We supply counters to hotel and canteen kitchens, and cooks want chilled and frozen food at hand below the worktop.
Please design a plug-in refrigerated counter with two drawers, one above the other.

1. Each drawer takes three GN 1/1 pans to EN 631 (530 x 325 mm), 150 mm deep. Full pans must lift straight up and out.
2. The bay is 1,400 mm wide and 850 mm deep from wall to aisle. The neighbouring worktops are 700 mm deep and 870 mm high, and stand 50 mm off the wall; ours must line up.
3. Loads: 50 kg of food and pans in each drawer and 200 kg on the top. Both drawers may stand open and full together, and the counter must not tip. The wall behind is masonry.
4. Each drawer is set on its own to chill (+2 to +8 °C) or freeze (-22 to -18 °C), in a kitchen at up to 30 °C. A cooling fault in one must not stop the other.
5. Opening force at most 70 N.
6. Empty mass at most 150 kg.
7. One 230 V, 50 Hz socket; at most 750 W with everything on.
8. There is no water drain at the bay.
9. One person rolls the counter out for cleaning. Staff clean the drawers and whatever gathers kitchen dust. Neither job may need tools.
10. A fitter reaches the machinery from the aisle without opening the refrigerant circuit.
11. Safety to EN 60335-2-89; refrigerant GWP below 150.
12. Volume 2,000 a year; factory cost at most 1,400 euros.

We have a general sheet-metal works with cutting, punching, folding, pressing, welding, machining, tube work, painting, foaming and refrigeration assembly. Regular suppliers cover mouldings, castings, extrusions, rubber, and refrigeration and electrical parts.

---

**What the pans and loads ask for**

Three pans side by side need 975 x 530 mm. Slides bring the drawer room to 1,000 mm wide. A 150 mm pan, its tray and an air duct above it need 205 mm of height.

The hardest load case is both drawers full and right out. For cooling it is a freezing drawer in a 30 °C kitchen, 52 K across the walls. About 1.9 m² of 50 mm foam leaks 1.9 x 0.023 / 0.05 x 52 ≈ 45 W. Two fans add 10 W.

**Finding room in a 1,400 x 850 bay**

| Choice | Taken | Rejected, and why |
|---|---|---|
| Machinery | in the base, under the drawers | beside them: a 284 mm wide condenser makes 1,230 into 1,514 mm |
| Evaporator | right of each drawer, behind its controls | behind the drawer: its 120 mm chamber makes 758 into 878 mm |
| Circuits | two complete ones | one compressor with valves: a single fault stops both drawers |
| Refrigerant | propane (R290), GWP about 3 | CO2: much higher pressure and dearer parts |
| Tipping | ties to the wall | ballast or an interlock, see below |

The cabinet is 1,230 x 700 x 870 mm. Supports hold it 49 mm off the wall, so the warm air can leave through the rear grille.

**Pans that clear the worktop**

With 550 mm of travel, the rear of the tray would still lie 52 mm under the worktop. I use 550 mm slides with over-travel to 610 mm, which puts it 8 mm in front. The slides are rated at 120 kg a pair. The tray lies on their pins, so the whole drawer lifts off for washing.

**Two full drawers out at once**

- Holding: 1,420 N x 0.25 m from the middle of the cabinet to the front wheels at their worst swivel ≈ 355 Nm.
- Each open drawer takes 490 N x 0.37 m for food and pans, plus about 103 N x 0.61 m for its own shifted weight ≈ 245 Nm.

One open drawer leaves about 110 Nm. Two are short by about 135 Nm. Ballast at the back would weigh 135 / (9.81 x 0.55) ≈ 25 kg and break the mass limit. An interlock alone would forbid what the brief allows.

So two back supports roll in under two wall brackets, each tied by a thumb screw. They hold 135 / 0.63 ≈ 215 N together. At most 42 mm from the wall, 108 N gives about 85 MPa in a bracket 80 mm wide and 2 mm thick, and 102 MPa across its screw holes; soft galvanised sheet yields at 140 MPa or more. Each wall screw is pulled with about 190 N, and its plug must be chosen for that in masonry.

**A cold box with a warm, magnetic face**

The gasket's magnets need a magnetic face, so sides and rails are 430 stainless; 304 would not hold them. The liner must not touch that face. Carried across the 23 mm between them, its 0.5 mm steel would leak about 40 W round each mouth. A 2 mm PVC frame leaks under 2 W. A 15 W tape behind the face is to keep it dry, which the cooling test must show. The back of each drawer front is ABS for the same reason.

**Two circuits that draw out with the machinery**

Each evaporator has 0.94 m² of fins. At about 10.6 W/m²K and 16 K it takes about 160 W. A capillary of 0.7 mm bore feeds it.

Compressors, condensers and evaporation pan stand on one board. With the front panel off and two screws undone from below, it draws out 470 mm, which brings the compressors' centres just past the worktop's edge. Tongues under the base's ledges hold its rear down. Drawn out, they would grip at most 130 mm behind the ledges' front ends, too little to trust with the board's weight. So two bars, 37 mm high and 480 mm long, come with the counter; the fitter lays them on the floor in front, and the board slides on to them. They must lie under its outer 90 mm on each side, clear of the screw heads beneath it. Three turns in each suction line and capillary take up the travel. Front panel and air filter hang by keyholes and lift off by hand.

**Defrosting without a drain**

Cooling takes 416 W: two compressors at 150, condenser fans 60, evaporator fans 20, frame tapes 30 and controllers 6. That leaves 334 W for two defrost heaters; I choose 125 W each. Melt water runs through trapped pipes to a 2.4 L pan in the base, where the hot discharge lines evaporate it.

**What the main pieces are made of at 2,000 a year**

The cost aim rules out large press tools, and makes most of the hidden, dry sheet galvanised steel.

| Pieces | Material | Process and what it asks |
|---|---|---|
| Worktop, liners, trays, drawer skins, drip pans | 304, 0.5 to 1 mm | laser and brake; one gauge a piece, relieved corners |
| Sides, face rails, wiring boxes | 430, 0.8 mm | laser, and brake where folded |
| Front panel, evaporator covers | 304, 0.8 and 1.5 mm | turret punch and brake; repeated holes |
| Body skin, base, unit board, wall ties | galvanised steel, 0.5 to 2 mm | laser and brake |
| Rear cover | 5052 aluminium, 0.8 mm | turret punch and brake |
| Control housings | DC01 steel | laser, brake, black powder coat; bare earth point |
| Backs of drawer fronts | ABS, 2 mm | vacuum formed; draft and round corners |
| Thermal breaks, gasket retainers | PVC | extruded and mitre sawn; one section |
| Gaskets | TPE | extruded and mitre cut |
| Insulation | polyurethane | foamed in place; stile blocks moulded |
| Anchors behind liners and fronts | 6061 aluminium | sawn bar, drilled and tapped |
| Evaporator frames | 5052 aluminium, 1.5 mm | laser and brake |
| Castor pads | 430, 6 mm | laser, drilled and tapped |
| Fins | 3003 aluminium | stamped with collars and stacked |
| Pipes | copper; drains 304 | tube bender; one radius a pipe |

**Bought parts**

Compressors, fans, driers, flame-free couplings, heaters, sensors, controllers, switches, slides, castors, filter, magnet strip and fasteners are bought.

**Order of assembly**

1. Weld shell and base. Stick on the frame tapes.
2. Fit the liners with their anchors and thermal breaks, then the conduits; foam the body.
3. Fit castors and the foamed worktop.
4. Fit drip pans, evaporators, heaters and fans, then the drains.
5. Build up the machinery board and slide it in from the front.
6. Fit the pipes from behind, close and test both circuits, and charge them.
7. Fit evaporator covers, slides and controls.
8. Hang filter and front panel; fit rear cover and supports.
9. Lay the drawers on their slides. The installer fixes the wall brackets.

**Check against the brief**

| Need | Verdict |
|---|---|
| 1 Pans | Met: 977 mm between the hanger pins for 975 mm of rims; 8 mm clear of the worktop, and about 7 mm of the upper drawer's lip |
| 2 Space | Met: 1,248 mm over wheels turned outward; 758 mm from wall to controller; top 700 deep, 870 high and 50 off the wall |
| 3 Loads | Met at the castors; otherwise to be tested. The top presses on its foam with 1,960 N / 0.86 m² = 2.3 kPa. With everything loaded, the top evenly, and both drawers out, the left front castor carries half of the front pair's 374 kg, and 10 kg more since the drawers lie 60 mm left of the middle: about 197 kg. Castors for 200 kg would leave 3 kg for an uneven floor, so these are rated at 250 kg |
| 3 Tipping | Met when tied to the wall. Standing free, met for one open drawer and missed for two. Unless it is tied, an interlock must hold the second drawer shut; how it feels the tie and reaches both drawers has to be worked out |
| 4 Temperatures | Temperatures to be tested. Circuits and controllers are separate, and each circuit has its own slow 5 A fuse for its 333 W / 230 V ≈ 1.4 A; on one shared 10 A fuse, a short circuit in one would stop the other. The fuse must also blow before the socket's breaker: I count that fault as missed until a short-circuit test shows it |
| 5 Opening | Not shown: magnets 40 N and rolling about 6 N make 46 N when full, but warm air shut into a freezing drawer shrinks and sucks it shut. 24 N / 0.24 m² = 100 Pa would use up the rest; reopening must be tested, and a relief valve added if it takes over 70 N. Slide closers would add 26 N and make it 72 N, so the slides have none, and the magnets alone hold a drawer shut. The magnet pull is an estimate, to be tested |
| 6 Mass | Open until weighed: rated at 150 kg, and the pieces add up to about 145 kg. With a steel rear cover, 1 mm trays and mere slots in their floors it would be 156 kg. The aluminium cover, 0.8 mm trays and three large openings in each tray's floor save 3.9 + 3.3 + 3.8 = 11 kg, which leaves about 5 kg for the interlock, the floor bars and the stronger castors, still to be added up; the trays need a load test |
| 7 Power | Met: 666 W |
| 8 Drain | To be tested; 2.4 L pan |
| 9 Cleaning | No tools: met, by thumb screws, lift-off drawers, panel and filter. Rolling by one person: to be tested |
| 10 Service | I count it as missed until the pipe loops have passed their test; 470 mm draw-out. The board's two screws sit 100 mm behind the worktop's front edge. Screws at the rear would sit 600 mm behind it and 33 mm off the floor, and the counter might have to be rolled out first, so tongues do their work |
| 11 Safety | GWP met; charge about 70 g a circuit; EN 60335-2-89 to be tested |
| 12 Cost | Not costed; a priced parts list must be set against the 1,400 euros. Galvanised hidden sheet, folded parts without press tools, and bought slides serve it |

Weak spots, all still open:
- Foam is only about 24 mm thick behind each wiring box, and the cable conduit lies in the right wall's foam. Water could condense in the box, beside live wires: its wall temperature must be worked out, and the foam thickened if that is below the kitchen's dew point.
- The sloping drawer front thins its foam to about 17 mm at the height of the chamber's roof. The same sum is due for its skin, and a steeper front if it would sweat.
- The soft copper loops take a set each time the board is drawn out. A crack would leak propane: how many draw-outs they stand must be tested, and the loops widened toward the middle of the bay if too few; there is no depth for another turn.

**Not yet in the model**

Besides the other sums and tests named above, four things hold up release, the first three for safety and the last for the brief:

- the interlock, still to be worked out and drawn
- the two floor bars for the machinery board, still to be drawn
- the test of the pipe loops, which may ask for wider ones
- the short-circuit test of the fuses against the socket's breaker

design.py (build123d, millimetres) builds the pieces and their assembly, and ends with product, the parts list, where each made piece names the folder of its shop programs. Its other words: bodies: what moves as one, the first standing still; joins: how the copies of a body hold; joints: a tree, each at 0 in the pose drawn; rolls: how it runs on the floor; cables: drawn only; order: each copy with the way it comes from, and how far; show: about six seconds of the product at work; along: threaded on before the wire is fixed; carries: the load of its use; yearly: how many are made in a year; spec: the ratings, loads, sizes and flows of such a product. Part 1 of 3:

FILE: design.py
"""Refrigerated counter: two drawers, each with its own R290 circuit and controller."""
from functools import cache
from math import cos, radians, sin, tan

from build123d import *
from build123d.topology.shape_core import SkipClean


# ---- Sheet gauges; every bend has an inside radius of one thickness
T_THIN, T_SKIN, T_TOP, T_STIFF, T_BASE = 0.5, 0.8, 1.0, 1.5, 2.0
# ---- Cabinet
X, Y, HEIGHT = 615, 350, 870                    # half width, half depth
EAVE, SKIRT, FACE = 830, 70, -285               # top, bottom and front of the side panels
FLOOR, BACK = 255, 320                          # outside of the insulated body
SEAM = 550                                      # where the face rails meet the side panels
STIFFENER_Y, RIVET_PITCH, RIVET_Z = 212, 35, 851
STIFFENER_W, STIFFENER_H, HEM = 60, 28, 15
PITCH, FRONT_Z = 276, 280                       # drawer pitch, bottom of the lower front
VENT_AF, VENT_PITCH, VENT_COUNT, VENT_X, VENT_Z = 7, 14.2, (24, 11), 353, 169
PANEL_Z, PANEL_LIP = (80, 266), 30
KEY_NECK, KEY_HEAD, KEY_LIFT = 8, 11, 9         # front panel and filter hang by keyholes on shoulder screws
# Both drawers right out with 60 kg each would tip the counter, so two back supports tie it to brackets on the wall; they also keep the air outlet clear
REAR, WALL_Y, SUPPORT_X, SUPPORT_Z = Y + T_SKIN, 400, 586, (100, EAVE)
# ---- Compartments, z from the liner's floor
LEVELS = (FRONT_Z + 26, FRONT_Z + 26 + PITCH)
LINER_X, LINER_BACK, CAVITY, COVER_X, STILE = 560, 270, 205, 440, 50
BREAK_FACE, BREAK_DEEP, BREAK_WALL, FACE_LAP, LINER_LAP = 8, 15, 2, 6, 10
TAPE = (14.5, 19.5)                             # the frame heater lies so far outside the mouth, under the gasket's magnet
MOUTH = FACE + BREAK_DEEP
FIX_Y, FIX_PITCH, FRAME_PITCH = 20, 440, 250    # middle and hole pitches of the backing plates
FIX, FRAME_FIX = ((FIX_Y - p / 2, FIX_Y + p / 2) for p in (FIX_PITCH, FRAME_PITCH))
PLATE_W, PLATE_T, PLATE_END = 30, 8, 12
SLIDE_Z, SLIDE_W, SLIDE_L, FOOT_X = 125, 19, 550, COVER_X - 11
STROKE = SLIDE_L + 60                           # over-travel brings the pans out from under the worktop, to be lifted level
GUIDE_X, GUIDE_W, GUIDE_H, GUIDE_LIP = (-250, COVER_X - 30), 300, 30, 25
SLOT = (40, 8)
# ---- Drawer fronts and control housings, z from their lower edge
DRAWER_X, HOUSING_X = (-X, 495), (510, 612)
FRONT_H, CREASE, SLOPE, LIP_OUT, LIP_DROP = 257, 168, 25, 30, 25
RISE = FRONT_Z - LEVELS[0]
INNER, T_ABS, FRONT_PITCH = FACE - 16, 2, (860, 90)     # back of a drawer front, its plastic liner and its screws
INNER_RIM, INNER_DRAFT = 7, 3
SWITCH_UP, CONTROLLER_Z, SIDE_SCREW_Y, SIDE_SCREW_Z = 28, 131, -305, (62, 82)
SWITCH_CUT, CONTROLLER_CUT = (22, 30), (71, 29)  # standard rocker and controller cut-outs
HOUSING_MID, CONTROLLER_DEEP = sum(HOUSING_X) / 2, 60
BOX_X, BOX_Y, BOX_Z, BOX_LIP = (519, 602), (FACE + T_SKIN, FACE + 26), (52, 138), 12     # room for the wires behind a controller, z from the liner's floor
# ---- Tray and gasket; the ledges take three GN 1/1 pans, 530 x 325 and 150 deep (EN 631)
TRAY_PLAY, LEDGE, SETBACK = 1, 14, 18           # the pans sit back, so that they lift out past the gasket
TRAY_X, TRAY_Y, TRAY_Z = (-LINER_X + SLIDE_W + TRAY_PLAY, COVER_X - SLIDE_W - TRAY_PLAY), (INNER, INNER + SETBACK + 535), (10, 165)
TRAY_MID = sum(TRAY_X) / 2
GASKET, GASKET_W, RETAINER_H, GASKET_H = (1045, 250), 18, 5.5, 17.5    # drawn free: the shut drawer squeezes it by 1.5
# ---- Coils
TUBE, TUBE_BORE, TUBE_PITCH, TUBE_OUT, SOCKET = 8, 6.1, 24, 12, 8
FIN_T, FIN_PITCH, FIN_RUN, COIL_HALF = 0.2, 3, 279, 142
FIN_HOLE, PROBE_HOLE = TUBE + 0.04, 5.92        # the tubes are expanded into one, the probes pushed into the other
COLD_X, COLD_Z, COLD_FIN, TAIL_L = 501, 104, (108, 48), 60
DECK, HEATER_Z, HEATER_SPAN, HEATER_D, FRAME_Z, FRAME_FIX_Z = 135, 72, 50, 6.5, 63, 160
SMALL_FAN, BIG_FAN, FAN_Y = (92, 25, 82.5), (180, 60, 152.5), 70    # size, depth, hole pitch
PAN_Z, PAN_FALL, PAN_FIX_Z, DRAIN_X, DRAIN_Y = 44, 1, 72, 526, 225
PASSAGE_D, PLUG_L, CABLE_HOLE, CONDUIT, SLEEVE_D, HOOD_HOLE_Z = 50, 44, (537, 70), (587, 116), 20, 185
PORT_X = COLD_X - 1.5 * TUBE_PITCH
# ---- Machine bay
BOARD_X, BOARD_FRONT, BOARD_Z, BOARD_RIM = 500, -295, 38, 15
BAFFLE_X, BAFFLE_RIVET = 484, (453, 47.5)
WALL_X, BASE_Y, CASTOR_H = BOARD_X + 1, 283, PANEL_Z[0] + T_SKIN
CASTOR_X, CASTOR_Y, WHEEL_D, TRAIL = 565, (-280, 240), 64, 27     # the front pair stands 40 further forward, to bear a full open drawer
CASTOR_HOLES, PAD_X, PAD_W, PAD_T, CHANNEL_H = 46, (-58, 44), 66, 6, 30
SET_X, HOT_Y, HOT_Z, HOT_FIN = (285, -285), -262, 138, (192, 48)
SHROUD_BACK, SHROUD_TOP, FILTER, FILTER_Z = -206, 237, (960, 156, 3), 152
PUMP_Y, PUMP_FEET, RAIL_H, MOUNT_H = 110, (170, 70), 16, 7
DISCHARGE_Z, SUCTION_Z, DRIER_Z, DRIER_Y, PIPE_X, CHASE = 140, 160, 90, (85, 185), -188, 337
LOOP_X, LOOP_Z, LOOP_TURNS, LOOP_STEP = ((100, 440), (-160, -410)), (100, 230), 3, 8          # service loops
BASIN_X, BASIN_Y, BASIN_RIM, BATH_Y, BATH_Z = (-460, 482), 200, 78, (212, 290), 47             # the pan, and the hot pipes in it
TRAP_Z, TRAP_SEAL, OUTLET_X = (170, 100), 50, 466                                              # drains
LOOM_D, LOOM_Z, LOOM_Y = 12, 230, (140, 70, -100)                                              # the cables as one loom: its grommet and two clips on the right bay wall
BOARD_TOP = BOARD_Z + T_STIFF
BAFFLE_Y = BOARD_FRONT + T_STIFF
RAIL_TOP, MOUNT_TOP = BOARD_TOP + RAIL_H, MOUNT_H + 6
PILOT, CLEAR, WELD_HOLE = 3.3, 4.5, 7           # holes for the 4.2 tapping screws, and for weld nuts
CLINCH = {4: (5.4, 7.9), 5: (6.4, 8.7)}         # shank and body of clinch nuts

AX, AY, AZ = Vector(1, 0, 0), Vector(0, 1, 0), Vector(0, 0, 1)
SIDES = (-1, 1)


def square(a, b=None):
    """Corners of a rectangle about its middle."""
    return [(i * a / 2, j * (b or a) / 2) for i in SIDES for j in SIDES]


# ---- Fixing points, shared by holes and fasteners unless on an outer face
RIVETS = [(s, e * STIFFENER_Y + k * RIVET_PITCH / 2) for s in SIDES for e in SIDES for k in SIDES]
SUPPORT_MID = sum(SUPPORT_Z) / 2
SUPPORT_SCREWS = [(s * (X - 12), Y, SUPPORT_MID + 335 * k) for s in SIDES for k in (-1, 0, 1)]
COVER_SCREWS = [(s * 400, Y, 845) for s in SIDES]
TIES = [(s * (SUPPORT_X - 21), WALL_Y - 24, EAVE) for s in SIDES]
PANEL_SCREWS = [(s * (X - 17), FACE, z) for s in SIDES for z in (150, 245)]
RAIL_PLUGS = [(0, FACE, z + RISE - 14) for z in LEVELS]
LOCKS = [(s * (BOARD_X - 10), -250, BOARD_Z - T_STIFF) for s in SIDES]     # at the front, in reach from the aisle
TONGUE_Y = 286                                  # at the rear, tongues hold the unit board down
CASTORS = [(s * CASTOR_X, y) for y in CASTOR_Y for s in SIDES]
FRONT_SCREWS = [(TRAY_MID + u, INNER, 85 + v) for u, v in square(*FRONT_PITCH)]
GUIDE_Y = [FIX_Y + s * (GUIDE_W / 2 + 14) for s in SIDES]
GUIDE_SCREWS = [((sum(GUIDE_X) + s * FIX_PITCH) / 2, y, CAVITY) for y in GUIDE_Y for s in SIDES]
SLIDE_Y = FACE + 2 + SLIDE_L / 2
HANGER_OUT, HANGER_Y = 10, (-260, 210)          # pins on the slides, through the tray's side rims
BRACKET_SCREWS = [(HOUSING_MID + 20, FACE, z) for z in (10, 180)]
EARTH, HOUSING_EARTH = (HOUSING_MID + 20, FACE, 40), (HOUSING_MID, -Y + 25, RISE)
SIDE_SCREWS = [(x, SIDE_SCREW_Y, z + RISE) for x in HOUSING_X for z in SIDE_SCREW_Z]
COLD_TUBES = [((i - 1.5) * TUBE_PITCH, j * TUBE_PITCH / 2) for i in range(4) for j in SIDES]
HOT_TUBES = [((i - 3.5) * TUBE_PITCH, 0) for i in range(8)]
COLD_FANS = [(COLD_X, FIX_Y + s * FAN_Y, DECK) for s in SIDES]
COLD_FAN_SCREWS = [(x - SMALL_FAN[2] / 2, y + s * SMALL_FAN[2] / 2, z) for x, y, z in COLD_FANS for s in SIDES]     # on the drawer's side, for fingers
HEATER_SCREW = (COLD_X + 42, FIX_Y - COIL_HALF, HEATER_Z)
CLIP_AT = Plane((COVER_X, FIX_Y - COIL_HALF - 10, 90), x_dir=AY, z_dir=-AX).location     # the air probe, in the returning air
HOOD_HOLES = [(CABLE_HOLE[0], FIX_Y + s * (COIL_HALF + 1), HOOD_HOLE_Z) for s in SIDES]
FRAME_EARTH, CABINET_EARTH = (COLD_X, FIX_Y, DECK - T_STIFF), (WALL_X + T_STIFF, 180, 200)
HOT_FAN_SCREWS = [(u, SHROUD_BACK, HOT_Z + v) for u, v in square(BIG_FAN[2])]
SHROUD_FEET = [(s * 110, SHROUD_BACK - 15, BOARD_Z) for s in SIDES]
SHROUD_LIP = (0, BAFFLE_Y, SHROUD_TOP + 8)
FILTER_SCREWS = [(k * (FILTER[0] / 2 - 20), BAFFLE_Y, FILTER_Z + 55) for k in (-1, 0, 1)]
STUDS = [(x + u, PUMP_Y + v) for x in SET_X for u, v in square(*PUMP_FEET)]
DRIER_CLIP = (PIPE_X + 19, sum(DRIER_Y) / 2, RAIL_TOP)
DRAIN_CLIPS = [Plane((WALL_X, BASE_Y - 15, z + TRAP_SEAL), x_dir=-AY, z_dir=-AX).location for z in TRAP_Z]
SADDLE_SCREW = Pos(0, 14, 2)
LOOM_HOLE, LOOM_EYE = (WALL_X, LOOM_Y[0], LOOM_Z), Vector(0, 14, 7.5)     # the eye of a clip, from its screw
LOOM_CLIPS = [*[Plane((WALL_X, y, LOOM_Z - LOOM_EYE.Y), x_dir=-AY, z_dir=-AX).location for y in LOOM_Y[1:]], Pos(440, PUMP_Y - 30, RAIL_TOP) * Rot(0, 0, 180)]
OVERFLOW = (0, BACK, BASIN_RIM - 10)
BASIN_RIVETS = [(x, BACK, BASIN_RIM - 8) for x in (BASIN_X[0] + 30, BASIN_X[1] - 30)]
JUNCTION, GLAND, BOARD_EARTH = (-20, PUMP_Y, RAIL_TOP), (-478, BACK, 59), (-115, PUMP_Y, RAIL_TOP - T_STIFF)     # on the rail, above any water
PLUG = (-340, BACK + 5, 18)
JUNCTION_SCREWS = [(JUNCTION[0] + s * 58, *JUNCTION[1:]) for s in SIDES]
TILT = Pos(0, FIX_Y, PAN_Z) * Rot(-PAN_FALL, 0, 0) * Pos(0, -FIX_Y, 0)     # the drip pan falls to its drain
PLATES = [Pos(-LINER_X - T_THIN, FIX_Y, SLIDE_Z) * Rot(0, -90, 0),
          Pos(FOOT_X, FIX_Y, -T_THIN) * Rot(0, 180, 0), Pos(FOOT_X, FIX_Y, CAVITY + T_THIN),
          Pos(LINER_X + T_THIN, FIX_Y, PAN_FIX_Z) * Rot(0, 90, 0),
          *[Pos(sum(GUIDE_X) / 2, y, CAVITY + T_THIN) * Rot(0, 0, 90) for y in GUIDE_Y]]
FRONT_PLATES = [Pos(TRAY_MID + s * FRONT_PITCH[0] / 2, INNER - T_ABS, 85) * Rot(90, 0, 0) for s in SIDES]
FRAME_PLATE = Pos(LINER_X + T_THIN, FIX_Y, FRAME_FIX_Z) * Rot(0, 90, 0)


# ---- Features
def seat(point, way):
    return Location(Plane(point, z_dir=way))


def block(x, y, z, mode=Mode.ADD):
    with Locations((min(x), min(y), min(z))):
        Box(*(abs(b - a) for a, b in (x, y, z)), align=Align.MIN, mode=mode)


def rods(points, way, d, length, mode=Mode.ADD):
    with Locations(*[seat(p, way) for p in points]):
        Cylinder(d / 2, length, align=(Align.CENTER, Align.CENTER, Align.MIN), mode=mode)


def drill(points, way, d, reach=5):
    rods([Vector(p) - way * reach for p in points], way, d, 2 * reach, Mode.SUBTRACT)


def prism(plane, outline, span, holes=(), radius=0):
    with BuildPart() as part:
        with BuildSketch(plane.offset(min(span))) as sketch:
            Polygon(*outline, align=None)
            if radius:
                fillet(sketch.vertices(), radius)
            for hole in holes:
                Polygon(*hole, align=None, mode=Mode.SUBTRACT)
        extrude(amount=abs(span[1] - span[0]), dir=plane.z_dir)
    return part.part


def folded(plane, path, span, t):
    """A folded strip; the path is one face of it, with the metal on its left."""
    path = [Vector(p) for p in path]
    left = [AZ.cross(b - a).normalized() for a, b in zip(path, path[1:])]
    other = [p + (a + b) * (t / (1 + a.dot(b))) for p, a, b in zip(path, left[:1] + left, left + left[-1:])]
    with BuildPart() as part:
        with BuildSketch(plane.offset(min(span))) as sketch:
            Polygon(*path, *other[::-1], align=None)
            for p, q, a, b in zip(path[1:], other[1:], left, left[1:]):
                for corner, radius in zip((q, p) if a.cross(b).Z > 0 else (p, q), (t, 2 * t)):
                    fillet(sketch.vertices().sort_by_distance(corner)[0], radius)
        extrude(amount=abs(span[1] - span[0]), dir=plane.z_dir)
    return part.part


def pan(base, t, *box, shut=False, **walls):
    """A sheet on one face of a box with walls folded up: a height, or (height, lip), a negative lip turning out.
    Corners are relieved; shut walls reach on to their neighbours for welding."""
    names, axes = (("left", "right"), ("front", "back"), ("bottom", "top")), (AX, AY, AZ)
    c, far = next((i, pair.index(base)) for i, pair in enumerate(names) if base in pair)
    walls = {k: v if isinstance(v, tuple) else (v, 0) for k, v in walls.items()}
    up = axes[c] * (-1 if far else 1)
    with BuildPart() as part:
        for a, b in (((c + 1) % 3, (c + 2) % 3), ((c + 2) % 3, (c + 1) % 3)):
            if not any(n in walls for n in names[a]):
                continue
            plane = Plane(axes[c] * box[c][far], x_dir=axes[a], z_dir=axes[a].cross(up))
            span = lambda gap: [(v + s * gap * (n in walls)) * plane.z_dir.dot(axes[b]) for v, s, n in zip(box[b], (1, -1), names[b])]
            ends = []
            for u, s, n in zip(box[a], (1, -1), names[a]):
                h, lip = walls.get(n, (0, 0))
                ends.append([(u, 0)] + [(u, h - t * (lip < 0))] * bool(h) + [(u + s * lip, h - t * (lip < 0))] * bool(lip))
                if h and shut:
                    top = h - 2.5 * t * bool(lip)
                    add(prism(plane, [(u, 2.5 * t), (u + s * t, 2.5 * t), (u + s * t, top), (u, top)], span(t + 0.2)))
            add(folded(plane, ends[0][::-1] + ends[1], span(2.5 * t), t))
    return part.part


def turned(*profile):
    with BuildPart() as part:
        with BuildSketch(Plane.XZ):
            Polygon(*profile, align=None)
        revolve(axis=Axis.Z)
    return part.part


def tube(d, bore, length):
    return turned((bore / 2, 0), (d / 2, 0), (d / 2, length), (bore / 2, length))


def pipe(path, d, bore, radius):
    """A tube along a path with rounded corners."""
    with BuildPart() as part:
        with BuildLine() as line:
            FilletPolyline(*path, radius=radius)
        with BuildSketch(Plane(path[0], z_dir=Vector(path[1]) - Vector(path[0]))):
            Circle(d / 2)
            if bore:
                Circle(bore / 2, mode=Mode.SUBTRACT)
        sweep(path=line.wire())
    return part.part


def mitred(section, length, holes=()):
    """A frame bar along x: y runs inward from the frame's outer edge, ends cut at 45 degrees."""
    with BuildPart() as part:
        add(prism(Plane.YZ, section, (-length / 2, length / 2), holes))
        for s in SIDES:
            split(bisect_by=Plane((s * length / 2, 0, 0), z_dir=(-s, -1, 0)))
    return part.part


def frame(centre, size, short):
    """Places of the two long or short bars of an upright frame; their z points to the back."""
    return [Pos(centre) * Rot(-90, 0, 0) * Rot(0, 0, a + 90 * short) * Pos(0, -size[1 - short] / 2) for a in (0, 180)]


def slots(plane, centre, pitch, count, size=SLOT, angle=0):
    with BuildSketch(plane.offset(-3)) as sketch, Locations(centre), GridLocations(*pitch, *count):
        SlotOverall(*size, rotation=angle)
    extrude(sketch.sketch, amount=6, mode=Mode.SUBTRACT)


def keyholes(points):
    """The piece hangs by the narrow ends; lifted, it comes off over the screws' heads."""
    for x, y, z in points:
        slots(Plane.XZ.offset(-y), (x, z - 0.2 - KEY_LIFT / 2), (1, 1), (1, 1), (KEY_LIFT + KEY_NECK + 0.4, KEY_NECK + 0.4), 90)
        drill([(x, y, z - 0.2 - KEY_LIFT)], AY, KEY_HEAD + 1.5)


def wiring_window(level=0):
    block((BOX_X[0] + 3, BOX_X[1] - 3), (FACE - 3, FACE + 3), (level + BOX_Z[0] + 4, level + BOX_Z[1] - 4), Mode.SUBTRACT)


def lap_notch(z):
    """Where the right thermal break laps the liner's corner."""
    block((COVER_X + T_THIN, COVER_X + 5), (MOUTH, MOUTH + LINER_LAP + 0.5), (z - 1, z + 1), Mode.SUBTRACT)


# ---- Cabinet
def make_worktop():
    with BuildPart() as part:
        drop = HEIGHT - EAVE
        add(pan("top", T_TOP, (-X, X), (-Y, Y), (EAVE, HEIGHT), shut=True, left=drop, right=drop, front=(drop, HEM), back=(drop, HEM)))
        drill([(s * X, y, RIVET_Z) for s, y in RIVETS], AX, 2.6)
        drill(COVER_SCREWS, AY, WELD_HOLE)
    return part.part


@cache
def make_stiffener():
    with BuildPart() as part:
        x, y, top = X - T_TOP, STIFFENER_W / 2, HEIGHT - T_TOP
        add(pan("top", T_STIFF, (-x, x), (-y, y), (0, top), **dict.fromkeys(("left", "right", "front", "back"), STIFFENER_H)))
        drill([(u, v, RIVET_Z) for u, v in square(2 * x, RIVET_PITCH)], AX, 2.6)
    return part.part


def make_worktop_foam():
    with BuildPart() as part:
        x, y, top = X - T_TOP, Y - T_TOP, HEIGHT - T_TOP
        block((-x, x), (-y, y), (EAVE, top))
        chamfer(part.edges(), 1)
        for e in SIDES:
            block((-X, X), [e * STIFFENER_Y + s * STIFFENER_W / 2 for s in SIDES], (top - STIFFENER_H, top), Mode.SUBTRACT)
        for edge in ((-Y, FACE + 1), (Y - HEM, Y)):
            block((-X, X), edge, (EAVE, EAVE + T_TOP), Mode.SUBTRACT)
        for u, _, z in COVER_SCREWS:
            block((u - 8, u + 8), (Y - 10, Y), (EAVE, z + 8), Mode.SUBTRACT)
    return part.part


def make_side_panel(hand):
    """The front flange is the stile beside the drawer openings; the right one carries the controls."""
    wall, stile = ("left", LINER_X + BREAK_FACE) if hand < 0 else ("right", COVER_X + BREAK_FACE)
    with BuildPart() as part:
        add(pan(wall, T_SKIN, (-X, X), (FACE, Y), (SKIRT, EAVE), front=X - SEAM, back=24, top=30))
        for z in LEVELS:
            block((hand * stile, hand * SEAM), (FACE, FACE + T_SKIN), (z - BREAK_FACE, z + CAVITY + BREAK_FACE), Mode.ADD if hand > 0 else Mode.SUBTRACT)
        block((hand * SEAM, hand * X), (FACE, FACE + 2.5 * T_SKIN), (SKIRT, CASTOR_H + CHANNEL_H + 1), Mode.SUBTRACT)     # for the castor channel
        drill([p for p in SUPPORT_SCREWS + PANEL_SCREWS if p[0] * hand > 0], AY, WELD_HOLE)
        if hand > 0:
            drill([(x, y, z + level) for x, y, z in BRACKET_SCREWS for level in LEVELS], AY, WELD_HOLE)
            for level in LEVELS:
                wiring_window(level)
    return part.part


def make_left_side():
    return make_side_panel(-1)


def make_right_side():
    return make_side_panel(1)

def make_body_skin():
    with BuildPart() as part:
        x, bend = X - T_SKIN, 2 * T_SKIN
        add(pan("bottom", T_THIN, (-x, x), (FACE + bend, BACK), (FLOOR, EAVE), left=15, right=15, back=20))
        add(pan("back", T_THIN, (-x, x), (0, BACK), (FLOOR + 20, EAVE - bend), left=15, right=15))
        for z in LEVELS:
            drill([(PORT_X, BACK, z + COLD_Z)], AY, PASSAGE_D)
            drill([drain_point(BACK) + AZ * z], AY, 15)
            drill([(CONDUIT[0], BACK, z + CONDUIT[1])], AY, SLEEVE_D + 0.4)
    return part.part


def make_bottom_rail():
    with BuildPart() as part:
        add(pan("front", T_SKIN, (-SEAM, SEAM), (FACE, 0), (FLOOR + T_THIN, LEVELS[0] - BREAK_FACE), bottom=14))
        drill(RAIL_PLUGS[:1], AY, 8)
    return part.part


def make_middle_rail():
    with BuildPart() as part:
        block((-SEAM, SEAM), (FACE, FACE + T_SKIN), (LEVELS[0] + CAVITY + BREAK_FACE, LEVELS[1] - BREAK_FACE))
        drill(RAIL_PLUGS[1:], AY, 8)
    return part.part


def make_top_rail():
    """Its flange closes the underside of the worktop's overhang."""
    with BuildPart() as part:
        add(folded(Plane.YZ, [(FACE - 10, EAVE), (FACE, EAVE), (FACE, LEVELS[1] + CAVITY + BREAK_FACE)], (-SEAM, SEAM), T_SKIN))
        block((-X + 2, X - 2), (-Y + HEM + 0.5, FACE - 2), (EAVE, EAVE + T_SKIN))
    return part.part


BREAK_W = BREAK_FACE + FACE_LAP
BREAK = (LINER_X + COVER_X + 2 * BREAK_W, CAVITY + 2 * BREAK_W)

BREAK_SECTION = [(0, T_SKIN), (FACE_LAP, T_SKIN), (FACE_LAP, 0), (BREAK_W, 0), (BREAK_W, BREAK_DEEP), (BREAK_W - T_THIN, BREAK_DEEP), (BREAK_W - T_THIN, BREAK_DEEP + LINER_LAP),
                 (BREAK_W - BREAK_WALL, BREAK_DEEP + LINER_LAP), (BREAK_W - BREAK_WALL, BREAK_WALL), (0, BREAK_WALL)]


@cache
def make_thermal_break(short):  # one rebate takes the face sheet and one the liner, both flush and bedded in sealant
    return mitred(BREAK_SECTION, BREAK[short])


@cache
def make_wiring_box():  # foamed in behind the controller; the frame heater's leads pass under its left wall
    with BuildPart() as part:
        deep = BOX_Y[1] - BOX_Y[0]
        add(pan("back", T_SKIN, BOX_X, BOX_Y, BOX_Z, shut=True, left=deep - 2, right=deep, top=(deep, -BOX_LIP), bottom=(deep, -BOX_LIP)))
        drill([(CABLE_HOLE[0], BOX_Y[1], CABLE_HOLE[1])], AY, SLEEVE_D)
        drill([(CONDUIT[0], BOX_Y[1], CONDUIT[1])], AY, SLEEVE_D + 0.4)
    return part.part


CONDUIT_L, CONDUIT_WALL = BACK - BOX_Y[1] + 5, 1.5


@cache
def make_conduit():     # takes the mains cables past the cold room, in the foam; putty seals its ends
    return tube(SLEEVE_D, SLEEVE_D - 2 * CONDUIT_WALL, CONDUIT_L)


@cache
def make_liner():
    with BuildPart() as part:
        x, t = LINER_X + T_THIN, T_THIN
        add(pan("bottom", t, (-x, x), (MOUTH, LINER_BACK + t), (-t, CAVITY), shut=True, left=CAVITY, right=CAVITY, back=CAVITY))
        drill([(u, y, z) for u, z in ((-x, SLIDE_Z), (x, PAN_FIX_Z)) for y in FIX] + [(x, y, FRAME_FIX_Z) for y in FRAME_FIX], AX, 6)
        drill([(FOOT_X, y, 0) for y in FIX], AZ, 6)
        drill([(PORT_X, LINER_BACK, COLD_Z)], AY, PASSAGE_D)
        drill([drain_point(LINER_BACK)], AY, 15)
        block(BOX_X, (FACE, BOX_Y[1] + 1), (BOX_Z[0] - 2, BOX_Z[1] + 2), Mode.SUBTRACT)
        lap_notch(0)
    return part.part


@cache
def make_liner_roof():
    with BuildPart() as part:
        x, t = LINER_X + 2 * T_THIN, T_THIN
        add(pan("top", t, (-x, x), (MOUTH, LINER_BACK + 2 * t), (0, CAVITY + t), left=15, right=15, back=15))
        drill([(FOOT_X, y, CAVITY) for y in FIX] + GUIDE_SCREWS, AZ, 6)
        block((-x, 2 - x), (MOUTH, MOUTH + LINER_LAP + 0.5), (0, CAVITY + t), Mode.SUBTRACT)
        lap_notch(CAVITY)
    return part.part


@cache
def make_liner_corner():    # lines the insulated stile in front of the evaporator
    with BuildPart() as part:
        add(folded(Plane.XY, [(LINER_X - T_THIN, FACE + STILE), (COVER_X, FACE + STILE), (COVER_X, MOUTH)], (0, CAVITY), T_THIN))
        drill([(CABLE_HOLE[0], FACE + STILE, CABLE_HOLE[1])], AY, SLEEVE_D)
    return part.part


@cache
def make_air_guide():   # a duct under the roof, open toward the evaporator; on thumb screws, to be taken down and washed
    with BuildPart() as part:
        wall = (GUIDE_H, -GUIDE_LIP)
        add(pan("bottom", T_THIN, GUIDE_X, (FIX_Y - GUIDE_W / 2, FIX_Y + GUIDE_W / 2), (CAVITY - GUIDE_H, CAVITY), front=wall, back=wall))
        slots(Plane.XY.offset(CAVITY - GUIDE_H), (sum(GUIDE_X) / 2, FIX_Y), (150, 80), (3, 3), angle=90)
        drill(GUIDE_SCREWS, AZ, 6)
    return part.part


@cache
def make_backing_plate(pitch):  # tapped M5
    with BuildPart() as part:
        Box(PLATE_W, pitch + 2 * PLATE_END, PLATE_T, align=(Align.CENTER, Align.CENTER, Align.MIN))
        rods([(0, s * pitch / 2) for s in SIDES], AZ, 5, PLATE_T, Mode.SUBTRACT)
    return part.part


def foamed_in():
    """The backing plates as they stand in the foam, their threads capped with tape."""
    with BuildPart() as part:
        for place, pitch in [(p, FIX_PITCH) for p in PLATES] + [(FRAME_PLATE, FRAME_PITCH)]:
            with Locations(*both_levels(place)):
                Box(PLATE_W, pitch + 2 * PLATE_END, PLATE_T, align=(Align.CENTER, Align.CENTER, Align.MIN))
                rods([(0, s * pitch / 2, PLATE_T) for s in SIDES], AZ, 8, 2)
    return part.part


def make_body_foam():
    with BuildPart() as part:
        x, t, cut = X - T_SKIN, T_THIN, Mode.SUBTRACT
        block((-x, x), (FACE + T_SKIN, BACK - t), (FLOOR + t, EAVE))
        chamfer(part.edges(), 1)
        for z in LEVELS:
            block((-LINER_X - t, LINER_X + t), (FACE, LINER_BACK + t), (z - t, z + CAVITY + t), cut)
            for grow, deep in ((BREAK_WALL, BREAK_DEEP + LINER_LAP), (TAPE[1], BREAK_WALL)):
                block((-LINER_X - grow, COVER_X + grow), (FACE, FACE + deep), (z - grow, z + CAVITY + grow), cut)
            for grow, back in ((0, BOX_Y[1]), (BOX_LIP, FACE + BREAK_WALL)):
                block(BOX_X, (FACE, back), (z + BOX_Z[0] - grow, z + BOX_Z[1] + grow), cut)
            drill([(CONDUIT[0], 0, z + CONDUIT[1])], AY, SLEEVE_D + 0.1, Y)
            drill([(PORT_X, BACK, z + COLD_Z)], AY, PASSAGE_D, 60)
            drill([drain_point((LINER_BACK + BACK) / 2) + AZ * z], AY, 13, 60)     # grips and seals the hose
            drill([Vector(p) + AZ * z for p in BRACKET_SCREWS], AY, 12, 10)
        add(foamed_in(), mode=cut)
        drill(RAIL_PLUGS, AY, 10, 6)
    return part.part


@cache
def make_stile_foam():  # a moulded block, set into the liner before that goes into the shell
    with BuildPart() as part:
        block((COVER_X + BREAK_WALL, LINER_X), (FACE + BREAK_WALL, FACE + STILE - T_THIN), (0, CAVITY))
        block(BOX_X, BOX_Y, BOX_Z, Mode.SUBTRACT)
        drill([(CABLE_HOLE[0], FACE, CABLE_HOLE[1])], AY, SLEEVE_D, 60)
    return part.part


@cache
def make_bay_wall():    # carries the body, and on its ledge the unit board
    with BuildPart() as part:
        t, x = T_STIFF, WALL_X + T_STIFF
        add(folded(Plane.XZ, [(WALL_X - 22, BOARD_Z - t), (x, BOARD_Z - t), (x, FLOOR - t), (WALL_X + 40, FLOOR - t)], (-BASE_Y, BASE_Y), t))
        drill([(LOCKS[1][0], e * LOCKS[1][1], LOCKS[1][2]) for e in SIDES], AZ, 5.5)     # at both ends, so that it serves on either side
        drill([CABINET_EARTH], AX, 4)
        drill([(p * SADDLE_SCREW).position for p in DRAIN_CLIPS] + [p.position for p in LOOM_CLIPS[:2]], AX, PILOT)
        drill([LOOM_HOLE], AX, SLEEVE_D)
    return part.part


def make_castor_channel(hand):
    with BuildPart() as part:
        x = (WALL_X + T_STIFF, X - T_SKIN)
        add(pan("bottom", T_BASE, x, (-Y + 32, BASE_Y), (CASTOR_H, FLOOR), left=CHANNEL_H, right=CHANNEL_H))
        drill([(CASTOR_X + u, y + v, CASTOR_H) for y in CASTOR_Y for u, v in square(CASTOR_HOLES)], AZ, 7)
        if hand < 0:
            mirror(about=Plane.YZ, mode=Mode.REPLACE)
    return part.part


def make_left_channel():
    return make_castor_channel(-1)


def make_right_channel():
    return make_castor_channel(1)


@cache
def make_castor_pad():  # spans its channel, tapped M6
    with BuildPart() as part:
        block(PAD_X, (-PAD_W / 2, PAD_W / 2), (0, PAD_T))
        rods(square(CASTOR_HOLES), AZ, 6, PAD_T, Mode.SUBTRACT)
    return part.part


def front_panel_blank():
    with BuildPart() as part:
        end = (FACE + Y, PANEL_LIP)
        add(pan("front", T_SKIN, (-X, X), (-Y, FACE), PANEL_Z, left=end, right=end, top=12, bottom=30))
        block((-X, X), (FACE - 2.5 * T_SKIN, FACE), (PANEL_Z[0], CASTOR_H + CHANNEL_H + 5), Mode.SUBTRACT)     # for the castor channels
        keyholes(PANEL_SCREWS)
    return part.part


def make_front_panel():
    """Two fields of hexagons, each a row of like perforated strips."""
    columns, rows = VENT_COUNT
    fields = [Pos(s * VENT_X, -Y, VENT_Z) * Rot(-90, 0, 0) for s in SIDES]
    with BuildSketch() as strip:
        Rectangle(4 * VENT_PITCH, rows * VENT_PITCH)
        with GridLocations(VENT_PITCH, VENT_PITCH, 4, rows):
            RegularPolygon(VENT_AF / 2, 6, major_radius=False, mode=Mode.SUBTRACT)
    with BuildPart() as part:
        add(front_panel_blank())
        with Locations(*fields):
            Box(columns * VENT_PITCH, rows * VENT_PITCH, 4, mode=Mode.SUBTRACT)
            with SkipClean(), GridLocations(4 * VENT_PITCH, 1, columns // 4, 1):
                add(Solid.extrude(strip.face(), AZ * T_SKIN), clean=False)
    return part.part


def make_rear_cover():  # closes the pipe chase and the machine bay
    with BuildPart() as part:
        add(pan("back", T_SKIN, (-X + 3, X - 3), (BACK, REAR), (PANEL_Z[0], 855), bottom=Y - BACK))
        for s in SIDES:
            block((s * (X - 27.5), s * X), (BACK, REAR), (PANEL_Z[0], PANEL_Z[0] + 10), Mode.SUBTRACT)
        slots(Plane.XZ.offset(-Y), (0, VENT_Z), (20, 50), (48, 3), angle=90)
        drill(SUPPORT_SCREWS + COVER_SCREWS, AY, 5.5)
    return part.part


@cache
def make_back_support():    # alike at both ends, so that it serves on either side
    with BuildPart() as part:
        x, t, (low, high) = SUPPORT_X, T_BASE, SUPPORT_Z
        add(folded(Plane.XY, [(x - t, WALL_Y), (x - t, REAR), (X - 3, REAR)], (low + 20, high - 20), t))
        add(folded(Plane.XZ, [(x - 36, low), (x, low), (x, high), (x - 36, high)], (-WALL_Y, -REAR - 3 * t), t))
        drill(SUPPORT_SCREWS[3:], AY, 5.5)
        drill([(*TIES[1][:2], z) for z in SUPPORT_Z], AZ, CLINCH[5][0])
    return part.part


@cache
def make_wall_bracket():    # the fitter screws it to the wall, and the back support rolls in under it
    with BuildPart() as part:
        add(folded(Plane.YZ, [(Y + 8, EAVE), (WALL_Y, EAVE), (WALL_Y, EAVE + 30)], (-40, 40), T_BASE))
        slots(Plane.XY.offset(EAVE), (0, TIES[1][1]), (1, 1), (1, 1), (20, 5.5))
        drill([(s * 28, WALL_Y, EAVE + 18) for s in SIDES], AY, 6.6)
    return part.part


# ---- Drawers and control housings
def slope_y(z):
    return -Y + (z - CREASE) * tan(radians(SLOPE))


SLOPE_PLANE = Plane((0, -Y, CREASE + RISE), x_dir=AX, z_dir=(0, -cos(radians(SLOPE)), sin(radians(SLOPE))))
SWITCH_AT = SLOPE_PLANE.location * Pos(HOUSING_MID, SWITCH_UP)
CONTROLLER_AT = Pos(HOUSING_MID, -Y, CONTROLLER_Z + RISE) * Rot(90, 0, 0)


def fascia(x, back, t):
    """Face, slope and pull lip in one sheet, with ends folded back from face and slope."""
    z, top, inset = RISE, FRONT_H - t, (x[0] + 2.5 * t, x[1] - 2.5 * t)
    nose, start = slope_y(top) - LIP_OUT, 4 * t
    end = (top - CREASE) / cos(radians(SLOPE)) - 3 * t
    with BuildPart() as part:
        add(pan("front", t, x, (-Y, back), (z, z + CREASE - t), left=back + Y, right=back + Y, bottom=back + Y))
        lip = (nose - LIP_DROP * tan(radians(SLOPE)), z + top - LIP_DROP)
        add(folded(Plane.YZ, [lip, (nose, z + top), (slope_y(top), z + top), (-Y, z + CREASE), (-Y, z + CREASE - 10)], inset, t))
        fillet(part.edges().filter_by(lambda e: abs(e.length - t) < 0.01 and e.center().Y < nose and abs(e.center().Z - lip[1]) < t), 9)
        across = Plane(SLOPE_PLANE.origin, x_dir=AX, z_dir=SLOPE_PLANE.y_dir)
        add(folded(across, [(x[0], 3 * t), (x[0], 0), (x[1], 0), (x[1], 3 * t)], (start, end), t))
        low, high = (across.from_local_coords((0, 2.5 * t, s)) for s in (start, end))
        # a slit parts each end's two flanges at the crease
        cheek = [(low.Y, low.Z), (low.Y + 2 * t, z + CREASE - t / 2), (back, z + CREASE - t / 2), (back, z + FRONT_H), (high.Y + 2.5 * t, z + FRONT_H), (high.Y, high.Z)]
        for edge in ((x[0], x[0] + t), (x[1] - t, x[1])):
            add(prism(Plane.YZ, cheek, edge))
    return part.part


@cache
def make_drawer_skin():
    return fascia(DRAWER_X, INNER + 3, T_SKIN)


def inner_form(inset, deep):
    """The drawer's liner as a solid: its outside, or with an inset its inside. The rim thins by a fifth as it is drawn."""
    with BuildPart() as part:
        shy = 2 * (0.8 * inset + INNER_RIM * tan(radians(INNER_DRAFT)))
        with BuildSketch(Plane.XZ.offset(inset - INNER)), Locations((sum(DRAWER_X) / 2, RISE + (FRONT_H + T_SKIN) / 2)):
            RectangleRounded(DRAWER_X[1] - DRAWER_X[0] - 2 * T_SKIN - shy, FRONT_H - T_SKIN - shy, 6 - 0.8 * inset)
        extrude(amount=deep - inset, taper=-INNER_DRAFT)
        fillet(part.faces().sort_by(Axis.Y)[-1].edges(), 2 * T_ABS - inset)
    return part.part


FOAM_HOLE = (TRAY_MID, INNER, CAVITY / 2)       # the tray covers it


@cache
def make_inner_panel():     # vacuum formed plastic, so that no metal leads from the cold side to the skin
    with BuildPart() as part:
        add(inner_form(0, INNER_RIM))
        add(inner_form(T_ABS, INNER_RIM + 1), mode=Mode.SUBTRACT)
        drill(FRONT_SCREWS, AY, 5.5)
        drill([FOAM_HOLE], AY, 12)
    return part.part


@cache
def make_drawer_foam():
    with BuildPart() as part:
        t, top, back = T_SKIN, FRONT_H - 5, INNER - T_ABS
        section = [(-Y + t, 4), (back, 4), (back, top), (slope_y(top) + 1, top), (-Y + t, CREASE - 0.5)]
        add(prism(Plane.YZ, [(y, z + RISE) for y, z in section], (DRAWER_X[0] + 4, DRAWER_X[1] - 4)))
        with Locations(*FRONT_PLATES):
            Box(PLATE_W, FRONT_PITCH[1] + 2 * PLATE_END, PLATE_T, align=(Align.CENTER, Align.CENTER, Align.MIN), mode=Mode.SUBTRACT)
    return part.part


def mirrored(half):
    return half + [(GASKET_W - u, v) for u, v in half[::-1]]


RETAINER_SECTION = mirrored([(0, 0), (0, RETAINER_H), (7, RETAINER_H), (7, 4.2), (1.3, 4.2), (1.3, 1.3)])
GASKET_SECTION = mirrored([(8.2, 1.8), (6.4, 4.2), (6.98, 4.2), (6.98, RETAINER_H), (0, RETAINER_H), (0, 6.5), (7, 9.8), (3.4, 13.8), (3.4, GASKET_H)])
MAGNET = (10, 2.5, 14.4)                        # width, thickness, height of its underside
GASKET_HOLES = [mirrored([(1.2, 6.5), (7.9, 9.6), (4.1, 13.8)]), mirrored([(4, MAGNET[2]), (4, MAGNET[2] + MAGNET[1])])]


@cache
def make_retainer(short):   # the groove for the gasket's dart
    return mitred(RETAINER_SECTION, GASKET[short])


@cache
def make_gasket(short):     # dart, bellows with walls of 0.5, and magnet chamber
    return mitred(GASKET_SECTION, GASKET[short], GASKET_HOLES)


@cache
def make_magnet_strip(short):
    reach = GASKET[short] / 2 - GASKET_W
    return prism(Plane.YZ, GASKET_HOLES[1], (-reach, reach))


@cache
def make_tray():    # corners welded
    with BuildPart() as part:
        h, y = TRAY_Z[1] - TRAY_Z[0], sum(TRAY_Y) / 2
        add(pan("bottom", T_SKIN, TRAY_X, TRAY_Y, TRAY_Z, shut=True, left=(h, -18), right=(h, -18), front=(h, SETBACK + LEDGE), back=(h, LEDGE)))
        slots(Plane.XY.offset(TRAY_Z[0]), (TRAY_MID, y), (325, 1), (3, 1), (425, 290), 90)      # the pans hang by their rims, so the floor can be open
        for x in TRAY_X:
            slots(Plane.YZ.offset(x), (y, 55), (60, 20), (8, 3))
        drill([(TRAY_X[0] - TRAY_PLAY - HANGER_OUT, v, TRAY_Z[1]) for v in HANGER_Y], AZ, 5.5)
        for v in HANGER_Y:      # slots take up the spacing of the slides
            slots(Plane.XY.offset(TRAY_Z[1]), (TRAY_X[1] + TRAY_PLAY + HANGER_OUT, v), (1, 1), (1, 1), (8.5, 5.5))
        drill(FRONT_SCREWS, AY, 5.5)
    return part.part


@cache
def make_control_housing():
    with BuildPart() as part:
        add(fascia(HOUSING_X, FACE - 0.5, T_TOP))
        for place, size in ((SWITCH_AT, SWITCH_CUT), (CONTROLLER_AT, CONTROLLER_CUT)):
            with Locations(place):
                Box(*size, 4, mode=Mode.SUBTRACT)
        drill(SIDE_SCREWS, AX, 4)
        drill([HOUSING_EARTH], AZ, 4)
    return part.part


@cache
def make_control_bracket():     # back and top of a control housing
    with BuildPart() as part:
        x = (HOUSING_X[0] + T_TOP, HOUSING_X[1] - T_TOP)
        add(pan("back", T_STIFF, x, (-Y, FACE), (RISE + 2, RISE + FRONT_H), left=28, right=28, top=FACE - slope_y(FRONT_H) - 0.5))
        block(HOUSING_X, (-Y, FACE - 18), (RISE + CREASE, RISE + FRONT_H - 2.2), Mode.SUBTRACT)
        drill(SIDE_SCREWS, AX, 2.7)
        drill(BRACKET_SCREWS, AY, 5.5)
        drill([EARTH], AY, 4)
        wiring_window()
    return part.part

# ---- Coils and cold compartments
def fin_pack(size, tubes, plain=()):
    """Plates stacked along z; drawn collars sleeve the tubes and space the plates."""
    with BuildSketch() as plate:
        Rectangle(*size)
        for at in plain:
            with Locations(at):
                Circle(PROBE_HOLE / 2, mode=Mode.SUBTRACT)
    with BuildPart() as part:
        with Locations(*[(0, 0, z) for z in range(0, FIN_RUN + 1, FIN_PITCH)]):
            add(Solid.extrude(plate.face(), AZ * FIN_T))
        rods(tubes, AZ, FIN_HOLE + 2 * FIN_T, FIN_RUN + FIN_T)
        rods(tubes, AZ, FIN_HOLE, FIN_RUN + FIN_T, Mode.SUBTRACT)
    return part.part


@cache
def make_evaporator_fins():
    return fin_pack(COLD_FIN, COLD_TUBES, [(0, 0)])


@cache
def make_condenser_fins():
    return fin_pack(HOT_FIN, HOT_TUBES)


TUBE_END = COIL_HALF + TUBE_OUT
HALF = TUBE_PITCH / 2
HAIRPIN = [(-HALF, 0, TUBE_END), (-HALF, 0, -TUBE_END - HALF), (HALF, 0, -TUBE_END - HALF), (HALF, 0, TUBE_END)], TUBE, TUBE_BORE, HALF

RETURN_BEND = [(-HALF, 0, TUBE_END - SOCKET), (-HALF, 0, TUBE_END + 4 + HALF), (HALF, 0, TUBE_END + 4 + HALF), (HALF, 0, TUBE_END - SOCKET)], 6, 4.8, HALF
COLD_AT = Pos(COLD_X, FIX_Y, COLD_Z) * Rot(-90, 0, 0)       # coil frames: z runs toward the open tube ends
HOT_AT = Pos(0, HOT_Y, HOT_Z) * Rot(0, -90, 0)


@cache
def make_hairpin():
    return pipe(*HAIRPIN)


@cache
def make_return_bend():
    return pipe(*RETURN_BEND)


INLET, OUTLET = (6, 2, TAIL_L), (10, 8.1, TAIL_L)           # tails, brazed to the evaporator on the bench: diameter, bore, length
TAIL_Y = FIX_Y + TUBE_END - SOCKET
JOINT_Y = TAIL_Y + TAIL_L + 1                               # where couplings join them to the lines without a flame


@cache
def make_inlet_bush():
    return tube(*INLET)


@cache
def make_outlet_tail():
    return tube(*OUTLET)


@cache
def make_evaporator_frame():    # fan deck, tube sheets and wall flange
    with BuildPart() as part:
        t, y, left = T_STIFF, (FIX_Y - COIL_HALF, FIX_Y + COIL_HALF), COVER_X + T_STIFF + 1
        add(pan("top", t, (left, LINER_X - 4), y, (0, DECK), front=DECK - FRAME_Z, back=DECK - FRAME_Z))
        add(folded(Plane.XZ, [(LINER_X - 10, DECK - t), (LINER_X, DECK - t), (LINER_X, FRAME_FIX_Z + 10)], (-y[1] + 5, -y[0] - 5), t))
        drill([(LINER_X, v, FRAME_FIX_Z) for v in FRAME_FIX], AX, 5.5)
        drill(COLD_FANS, AZ, SMALL_FAN[0] - 6)
        drill(COLD_FAN_SCREWS, AZ, CLINCH[4][0])
        drill([FRAME_EARTH], AZ, 4)
        drill([(COLD_X + u, v, COLD_Z + w) for u, w in COLD_TUBES for v in y], AY, FIN_HOLE)
        drill([(COLD_X, v, COLD_Z) for v in y], AY, 6.5)
        drill([HEATER_SCREW], AY, CLINCH[5][0])
        for v in y:     # open toward the drawer, where the heater slides out
            slots(Plane.XZ.offset(-v), (COLD_X - HEATER_SPAN / 2, HEATER_Z), (1, 1), (1, 1), (2 * HEATER_SPAN + 7, 7))
    return part.part


@cache
def make_fan_hood():    # closes the room over the fans, so that their air must go through the drawer
    with BuildPart() as part:
        half, drop = COIL_HALF + 1 + T_THIN, CAVITY - DECK + 5
        add(pan("top", T_THIN, (COVER_X + T_STIFF + 1, LINER_X - 0.5), (FIX_Y - half, FIX_Y + half), (0, CAVITY), front=drop, back=drop))
        drill(HOOD_HOLES, AY, SLEEVE_D)
    return part.part


@cache
def make_evaporator_cover():    # carries the right slide; air enters below it and leaves above
    with BuildPart() as part:
        x = COVER_X + T_STIFF
        add(pan("right", T_STIFF, (0, x), (FACE + STILE + 1, LINER_BACK - 2), (0, CAVITY), bottom=22, top=22))
        for z, count in ((66, 26), (177, 20)):
            slots(Plane.YZ.offset(x), (FIX_Y, z), (14, 1), (count, 1), (34, 10), 90)
        drill([CLIP_AT.position], AX, PILOT)
        drill([(x, y, SLIDE_Z) for y in FIX], AX, 6.4)
        drill([(FOOT_X, y, z) for y in FIX for z in (0, CAVITY)], AZ, 5.5)
    return part.part


@cache
def make_drip_pan():    # corners welded
    with BuildPart() as part:
        add(pan("bottom", T_SKIN, (COVER_X + 3, LINER_X), (FIX[0] - 15, FIX[1] + 15), (0, 40), shut=True, left=15, front=15, back=15, right=42))
        drill([(TILT.inverse() * Pos(LINER_X, y, PAN_FIX_Z)).position for y in FIX], AX, 5.5)
        drill([(DRAIN_X, DRAIN_Y, 0)], AZ, 10.1)
    return part.part


DRAIN_DROP, DRAIN_END, HOSE_Y = 30, DRAIN_Y + 36, DRAIN_Y + 22
DRAIN_SPOUT = [(DRAIN_X, DRAIN_Y, T_SKIN), (DRAIN_X, DRAIN_Y, -DRAIN_DROP), (DRAIN_X, DRAIN_END, -DRAIN_DROP)], 10, 8, 15


def drain_point(y):
    return (TILT * Pos(DRAIN_X, y, -DRAIN_DROP)).position


@cache
def make_drain_spout():
    return pipe(*DRAIN_SPOUT)


@cache
def make_drain_hose():  # straight through the back wall, from the spout to the drain pipe
    return tube(14, 9.6, BACK - HOSE_Y)


def drain_pipe(k):
    """Down the chase, through a trap, and along the bay wall to the evaporation pan."""
    start, turn = (drain_point(y) + AZ * LEVELS[k] for y in (BACK - 20, CHASE))
    x, wall, y, crest = DRAIN_X + 30 * k, WALL_X - 5, 240 - 20 * k, TRAP_Z[k] + TRAP_SEAL
    jog = [turn - AZ * 50, (x, turn.Y, turn.Z - 90)] * k
    return [start, turn, *jog, (x, turn.Y, TRAP_Z[k]), (wall, turn.Y, TRAP_Z[k]), (wall, turn.Y, crest), (wall, y, crest), (OUTLET_X, y, crest - 25), (OUTLET_X, y, BASIN_RIM + 10)], 10, 8, 15


def make_drain_pipe(k):
    return pipe(*drain_pipe(k))


@cache
def make_wall_grommet():    # a plug of closed-cell foam that fills the passage in the back wall and seals round both pipes
    with BuildPart() as part:
        rods([(0, 0, 0)], AZ, PASSAGE_D + 1.2, PLUG_L)
        for y, d in ((-HALF, 9.6), (HALF, 1.8)):
            rods([(0, y, 0)], AZ, d, PLUG_L, Mode.SUBTRACT)
    return part.part


# ---- Machine bay
def make_unit_board():
    with BuildPart() as part:
        add(pan("bottom", T_STIFF, (-BOARD_X, BOARD_X), (BOARD_FRONT, BACK), (BOARD_Z, FLOOR), shut=True, left=BOARD_RIM, right=BOARD_RIM, front=BOARD_RIM, back=BASIN_RIM - BOARD_Z))
        drill([(s * BAFFLE_RIVET[0], BOARD_FRONT, BAFFLE_RIVET[1]) for s in SIDES], AY, 2.6)
        drill(LOCKS, AZ, 6.4)
        drill([(u, y, BOARD_Z) for u in (-100, 100) for y in (-100, BASIN_Y - 10)], AZ, 10)      # no water can stand in it
        drill([Vector(p) + AX * x for x in SET_X for p in SHROUD_FEET], AZ, CLEAR)
        drill(BASIN_RIVETS, AY, 2.6)
        drill([OVERFLOW], AY, 12)
        drill([GLAND], AY, 16.2)
    return part.part


@cache
def make_board_tongue():    # welded under the unit board, it steps down and reaches under the ledge
    x, z = WALL_X - 22, BOARD_Z - T_STIFF
    return folded(Plane.XZ, [(x - 35, z), (x - 6, z), (x - 4, z - 2), (x + 17, z - 2)], (-30, 30), T_STIFF)


def make_compressor_rail():     # reaches over both ledges
    with BuildPart() as part:
        leg = (RAIL_H, -15)
        add(pan("top", T_STIFF, (-BAFFLE_X, BAFFLE_X), (PUMP_Y - 55, PUMP_Y + 55), (BOARD_TOP, RAIL_TOP), front=leg, back=leg))
        drill([(x, y, RAIL_TOP) for x, y in STUDS], AZ, 6)
        drill(JUNCTION_SCREWS + [Vector(DRIER_CLIP) + AX * x for x in SET_X] + [LOOM_CLIPS[2].position], AZ, PILOT)
        drill([BOARD_EARTH], AZ, 4)
    return part.part


def make_air_baffle():
    with BuildPart() as part:
        add(pan("front", T_TOP, (-BAFFLE_X, BAFFLE_X), (BAFFLE_Y, 0), (BOARD_TOP + T_STIFF, FLOOR - 1), top=20, left=20, right=20))
        with BuildSketch(Plane.XZ.offset(-BAFFLE_Y)), Locations(*[(x, FILTER_Z) for x in SET_X]):
            RectangleRounded(FIN_RUN - 10, FILTER[1] - 16, 5)
        extrude(amount=-T_TOP, mode=Mode.SUBTRACT)
        drill([(s * BAFFLE_RIVET[0], BAFFLE_Y, BAFFLE_RIVET[1]) for s in SIDES], AY, 2.6)
        drill([Vector(SHROUD_LIP) + AX * x for x in SET_X], AY, CLEAR)
        drill(FILTER_SCREWS, AY, 6.4)
    return part.part


@cache
def make_condenser_shroud():    # its sides are the tube sheets
    with BuildPart() as part:
        deep = SHROUD_BACK - BAFFLE_Y - T_TOP
        add(pan("back", T_STIFF, (-COIL_HALF, COIL_HALF), (BAFFLE_Y, SHROUD_BACK), (BOARD_TOP, SHROUD_TOP), left=deep, right=deep, top=(deep, -14), bottom=28))
        drill([(s * COIL_HALF, HOT_Y, HOT_Z + z) for s in SIDES for z, _ in HOT_TUBES], AX, FIN_HOLE)
        drill([(0, SHROUD_BACK, HOT_Z)], AY, BIG_FAN[0] - 8)
        drill(HOT_FAN_SCREWS + [SHROUD_LIP], AY, PILOT)
        drill(SHROUD_FEET, AZ, PILOT)
    return part.part


def make_evaporation_pan():     # both discharge lines heat it; it overflows to the rear; corners welded
    with BuildPart() as part:
        walls = dict.fromkeys(("left", "right", "front", "back"), BASIN_RIM - BOARD_TOP)
        add(pan("bottom", T_TOP, BASIN_X, (BASIN_Y, BACK - T_STIFF), (BOARD_TOP, BASIN_RIM), shut=True, **walls))
        drill([OVERFLOW], AY, 10)
        drill(BASIN_RIVETS, AY, 2.6)
    return part.part


# ---- Pipes: path, diameter, bore, bend radius
STUB_X, STUB_Y, COIL_PORT = -110, PUMP_Y + 105, SOCKET - TUBE_END
HOT_IN, HOT_OUT = HOT_Z + HOT_TUBES[-1][0], HOT_Z + HOT_TUBES[0][0]
DIP_X, BATH_X = STUB_X - 25, (-155, 170)        # the hot gas first runs round the pan, in shrink sleeve; this loop also takes up the compressor's shaking
DISCHARGE_LINE = [(STUB_X + SOCKET, PUMP_Y, DISCHARGE_Z), (DIP_X, PUMP_Y, DISCHARGE_Z), (DIP_X, BATH_Y[0], DISCHARGE_Z), (DIP_X, BATH_Y[0], BATH_Z),
                  *[(BATH_X[i], BATH_Y[j], BATH_Z) for i, j in ((1, 0), (1, 1), (0, 1), (0, 0))],
                  (BATH_X[0], BATH_Y[0], HOT_IN), (PIPE_X, BATH_Y[0] - 40, HOT_IN), (PIPE_X, HOT_Y, HOT_IN), (COIL_PORT, HOT_Y, HOT_IN)], 6, 4.8, HALF
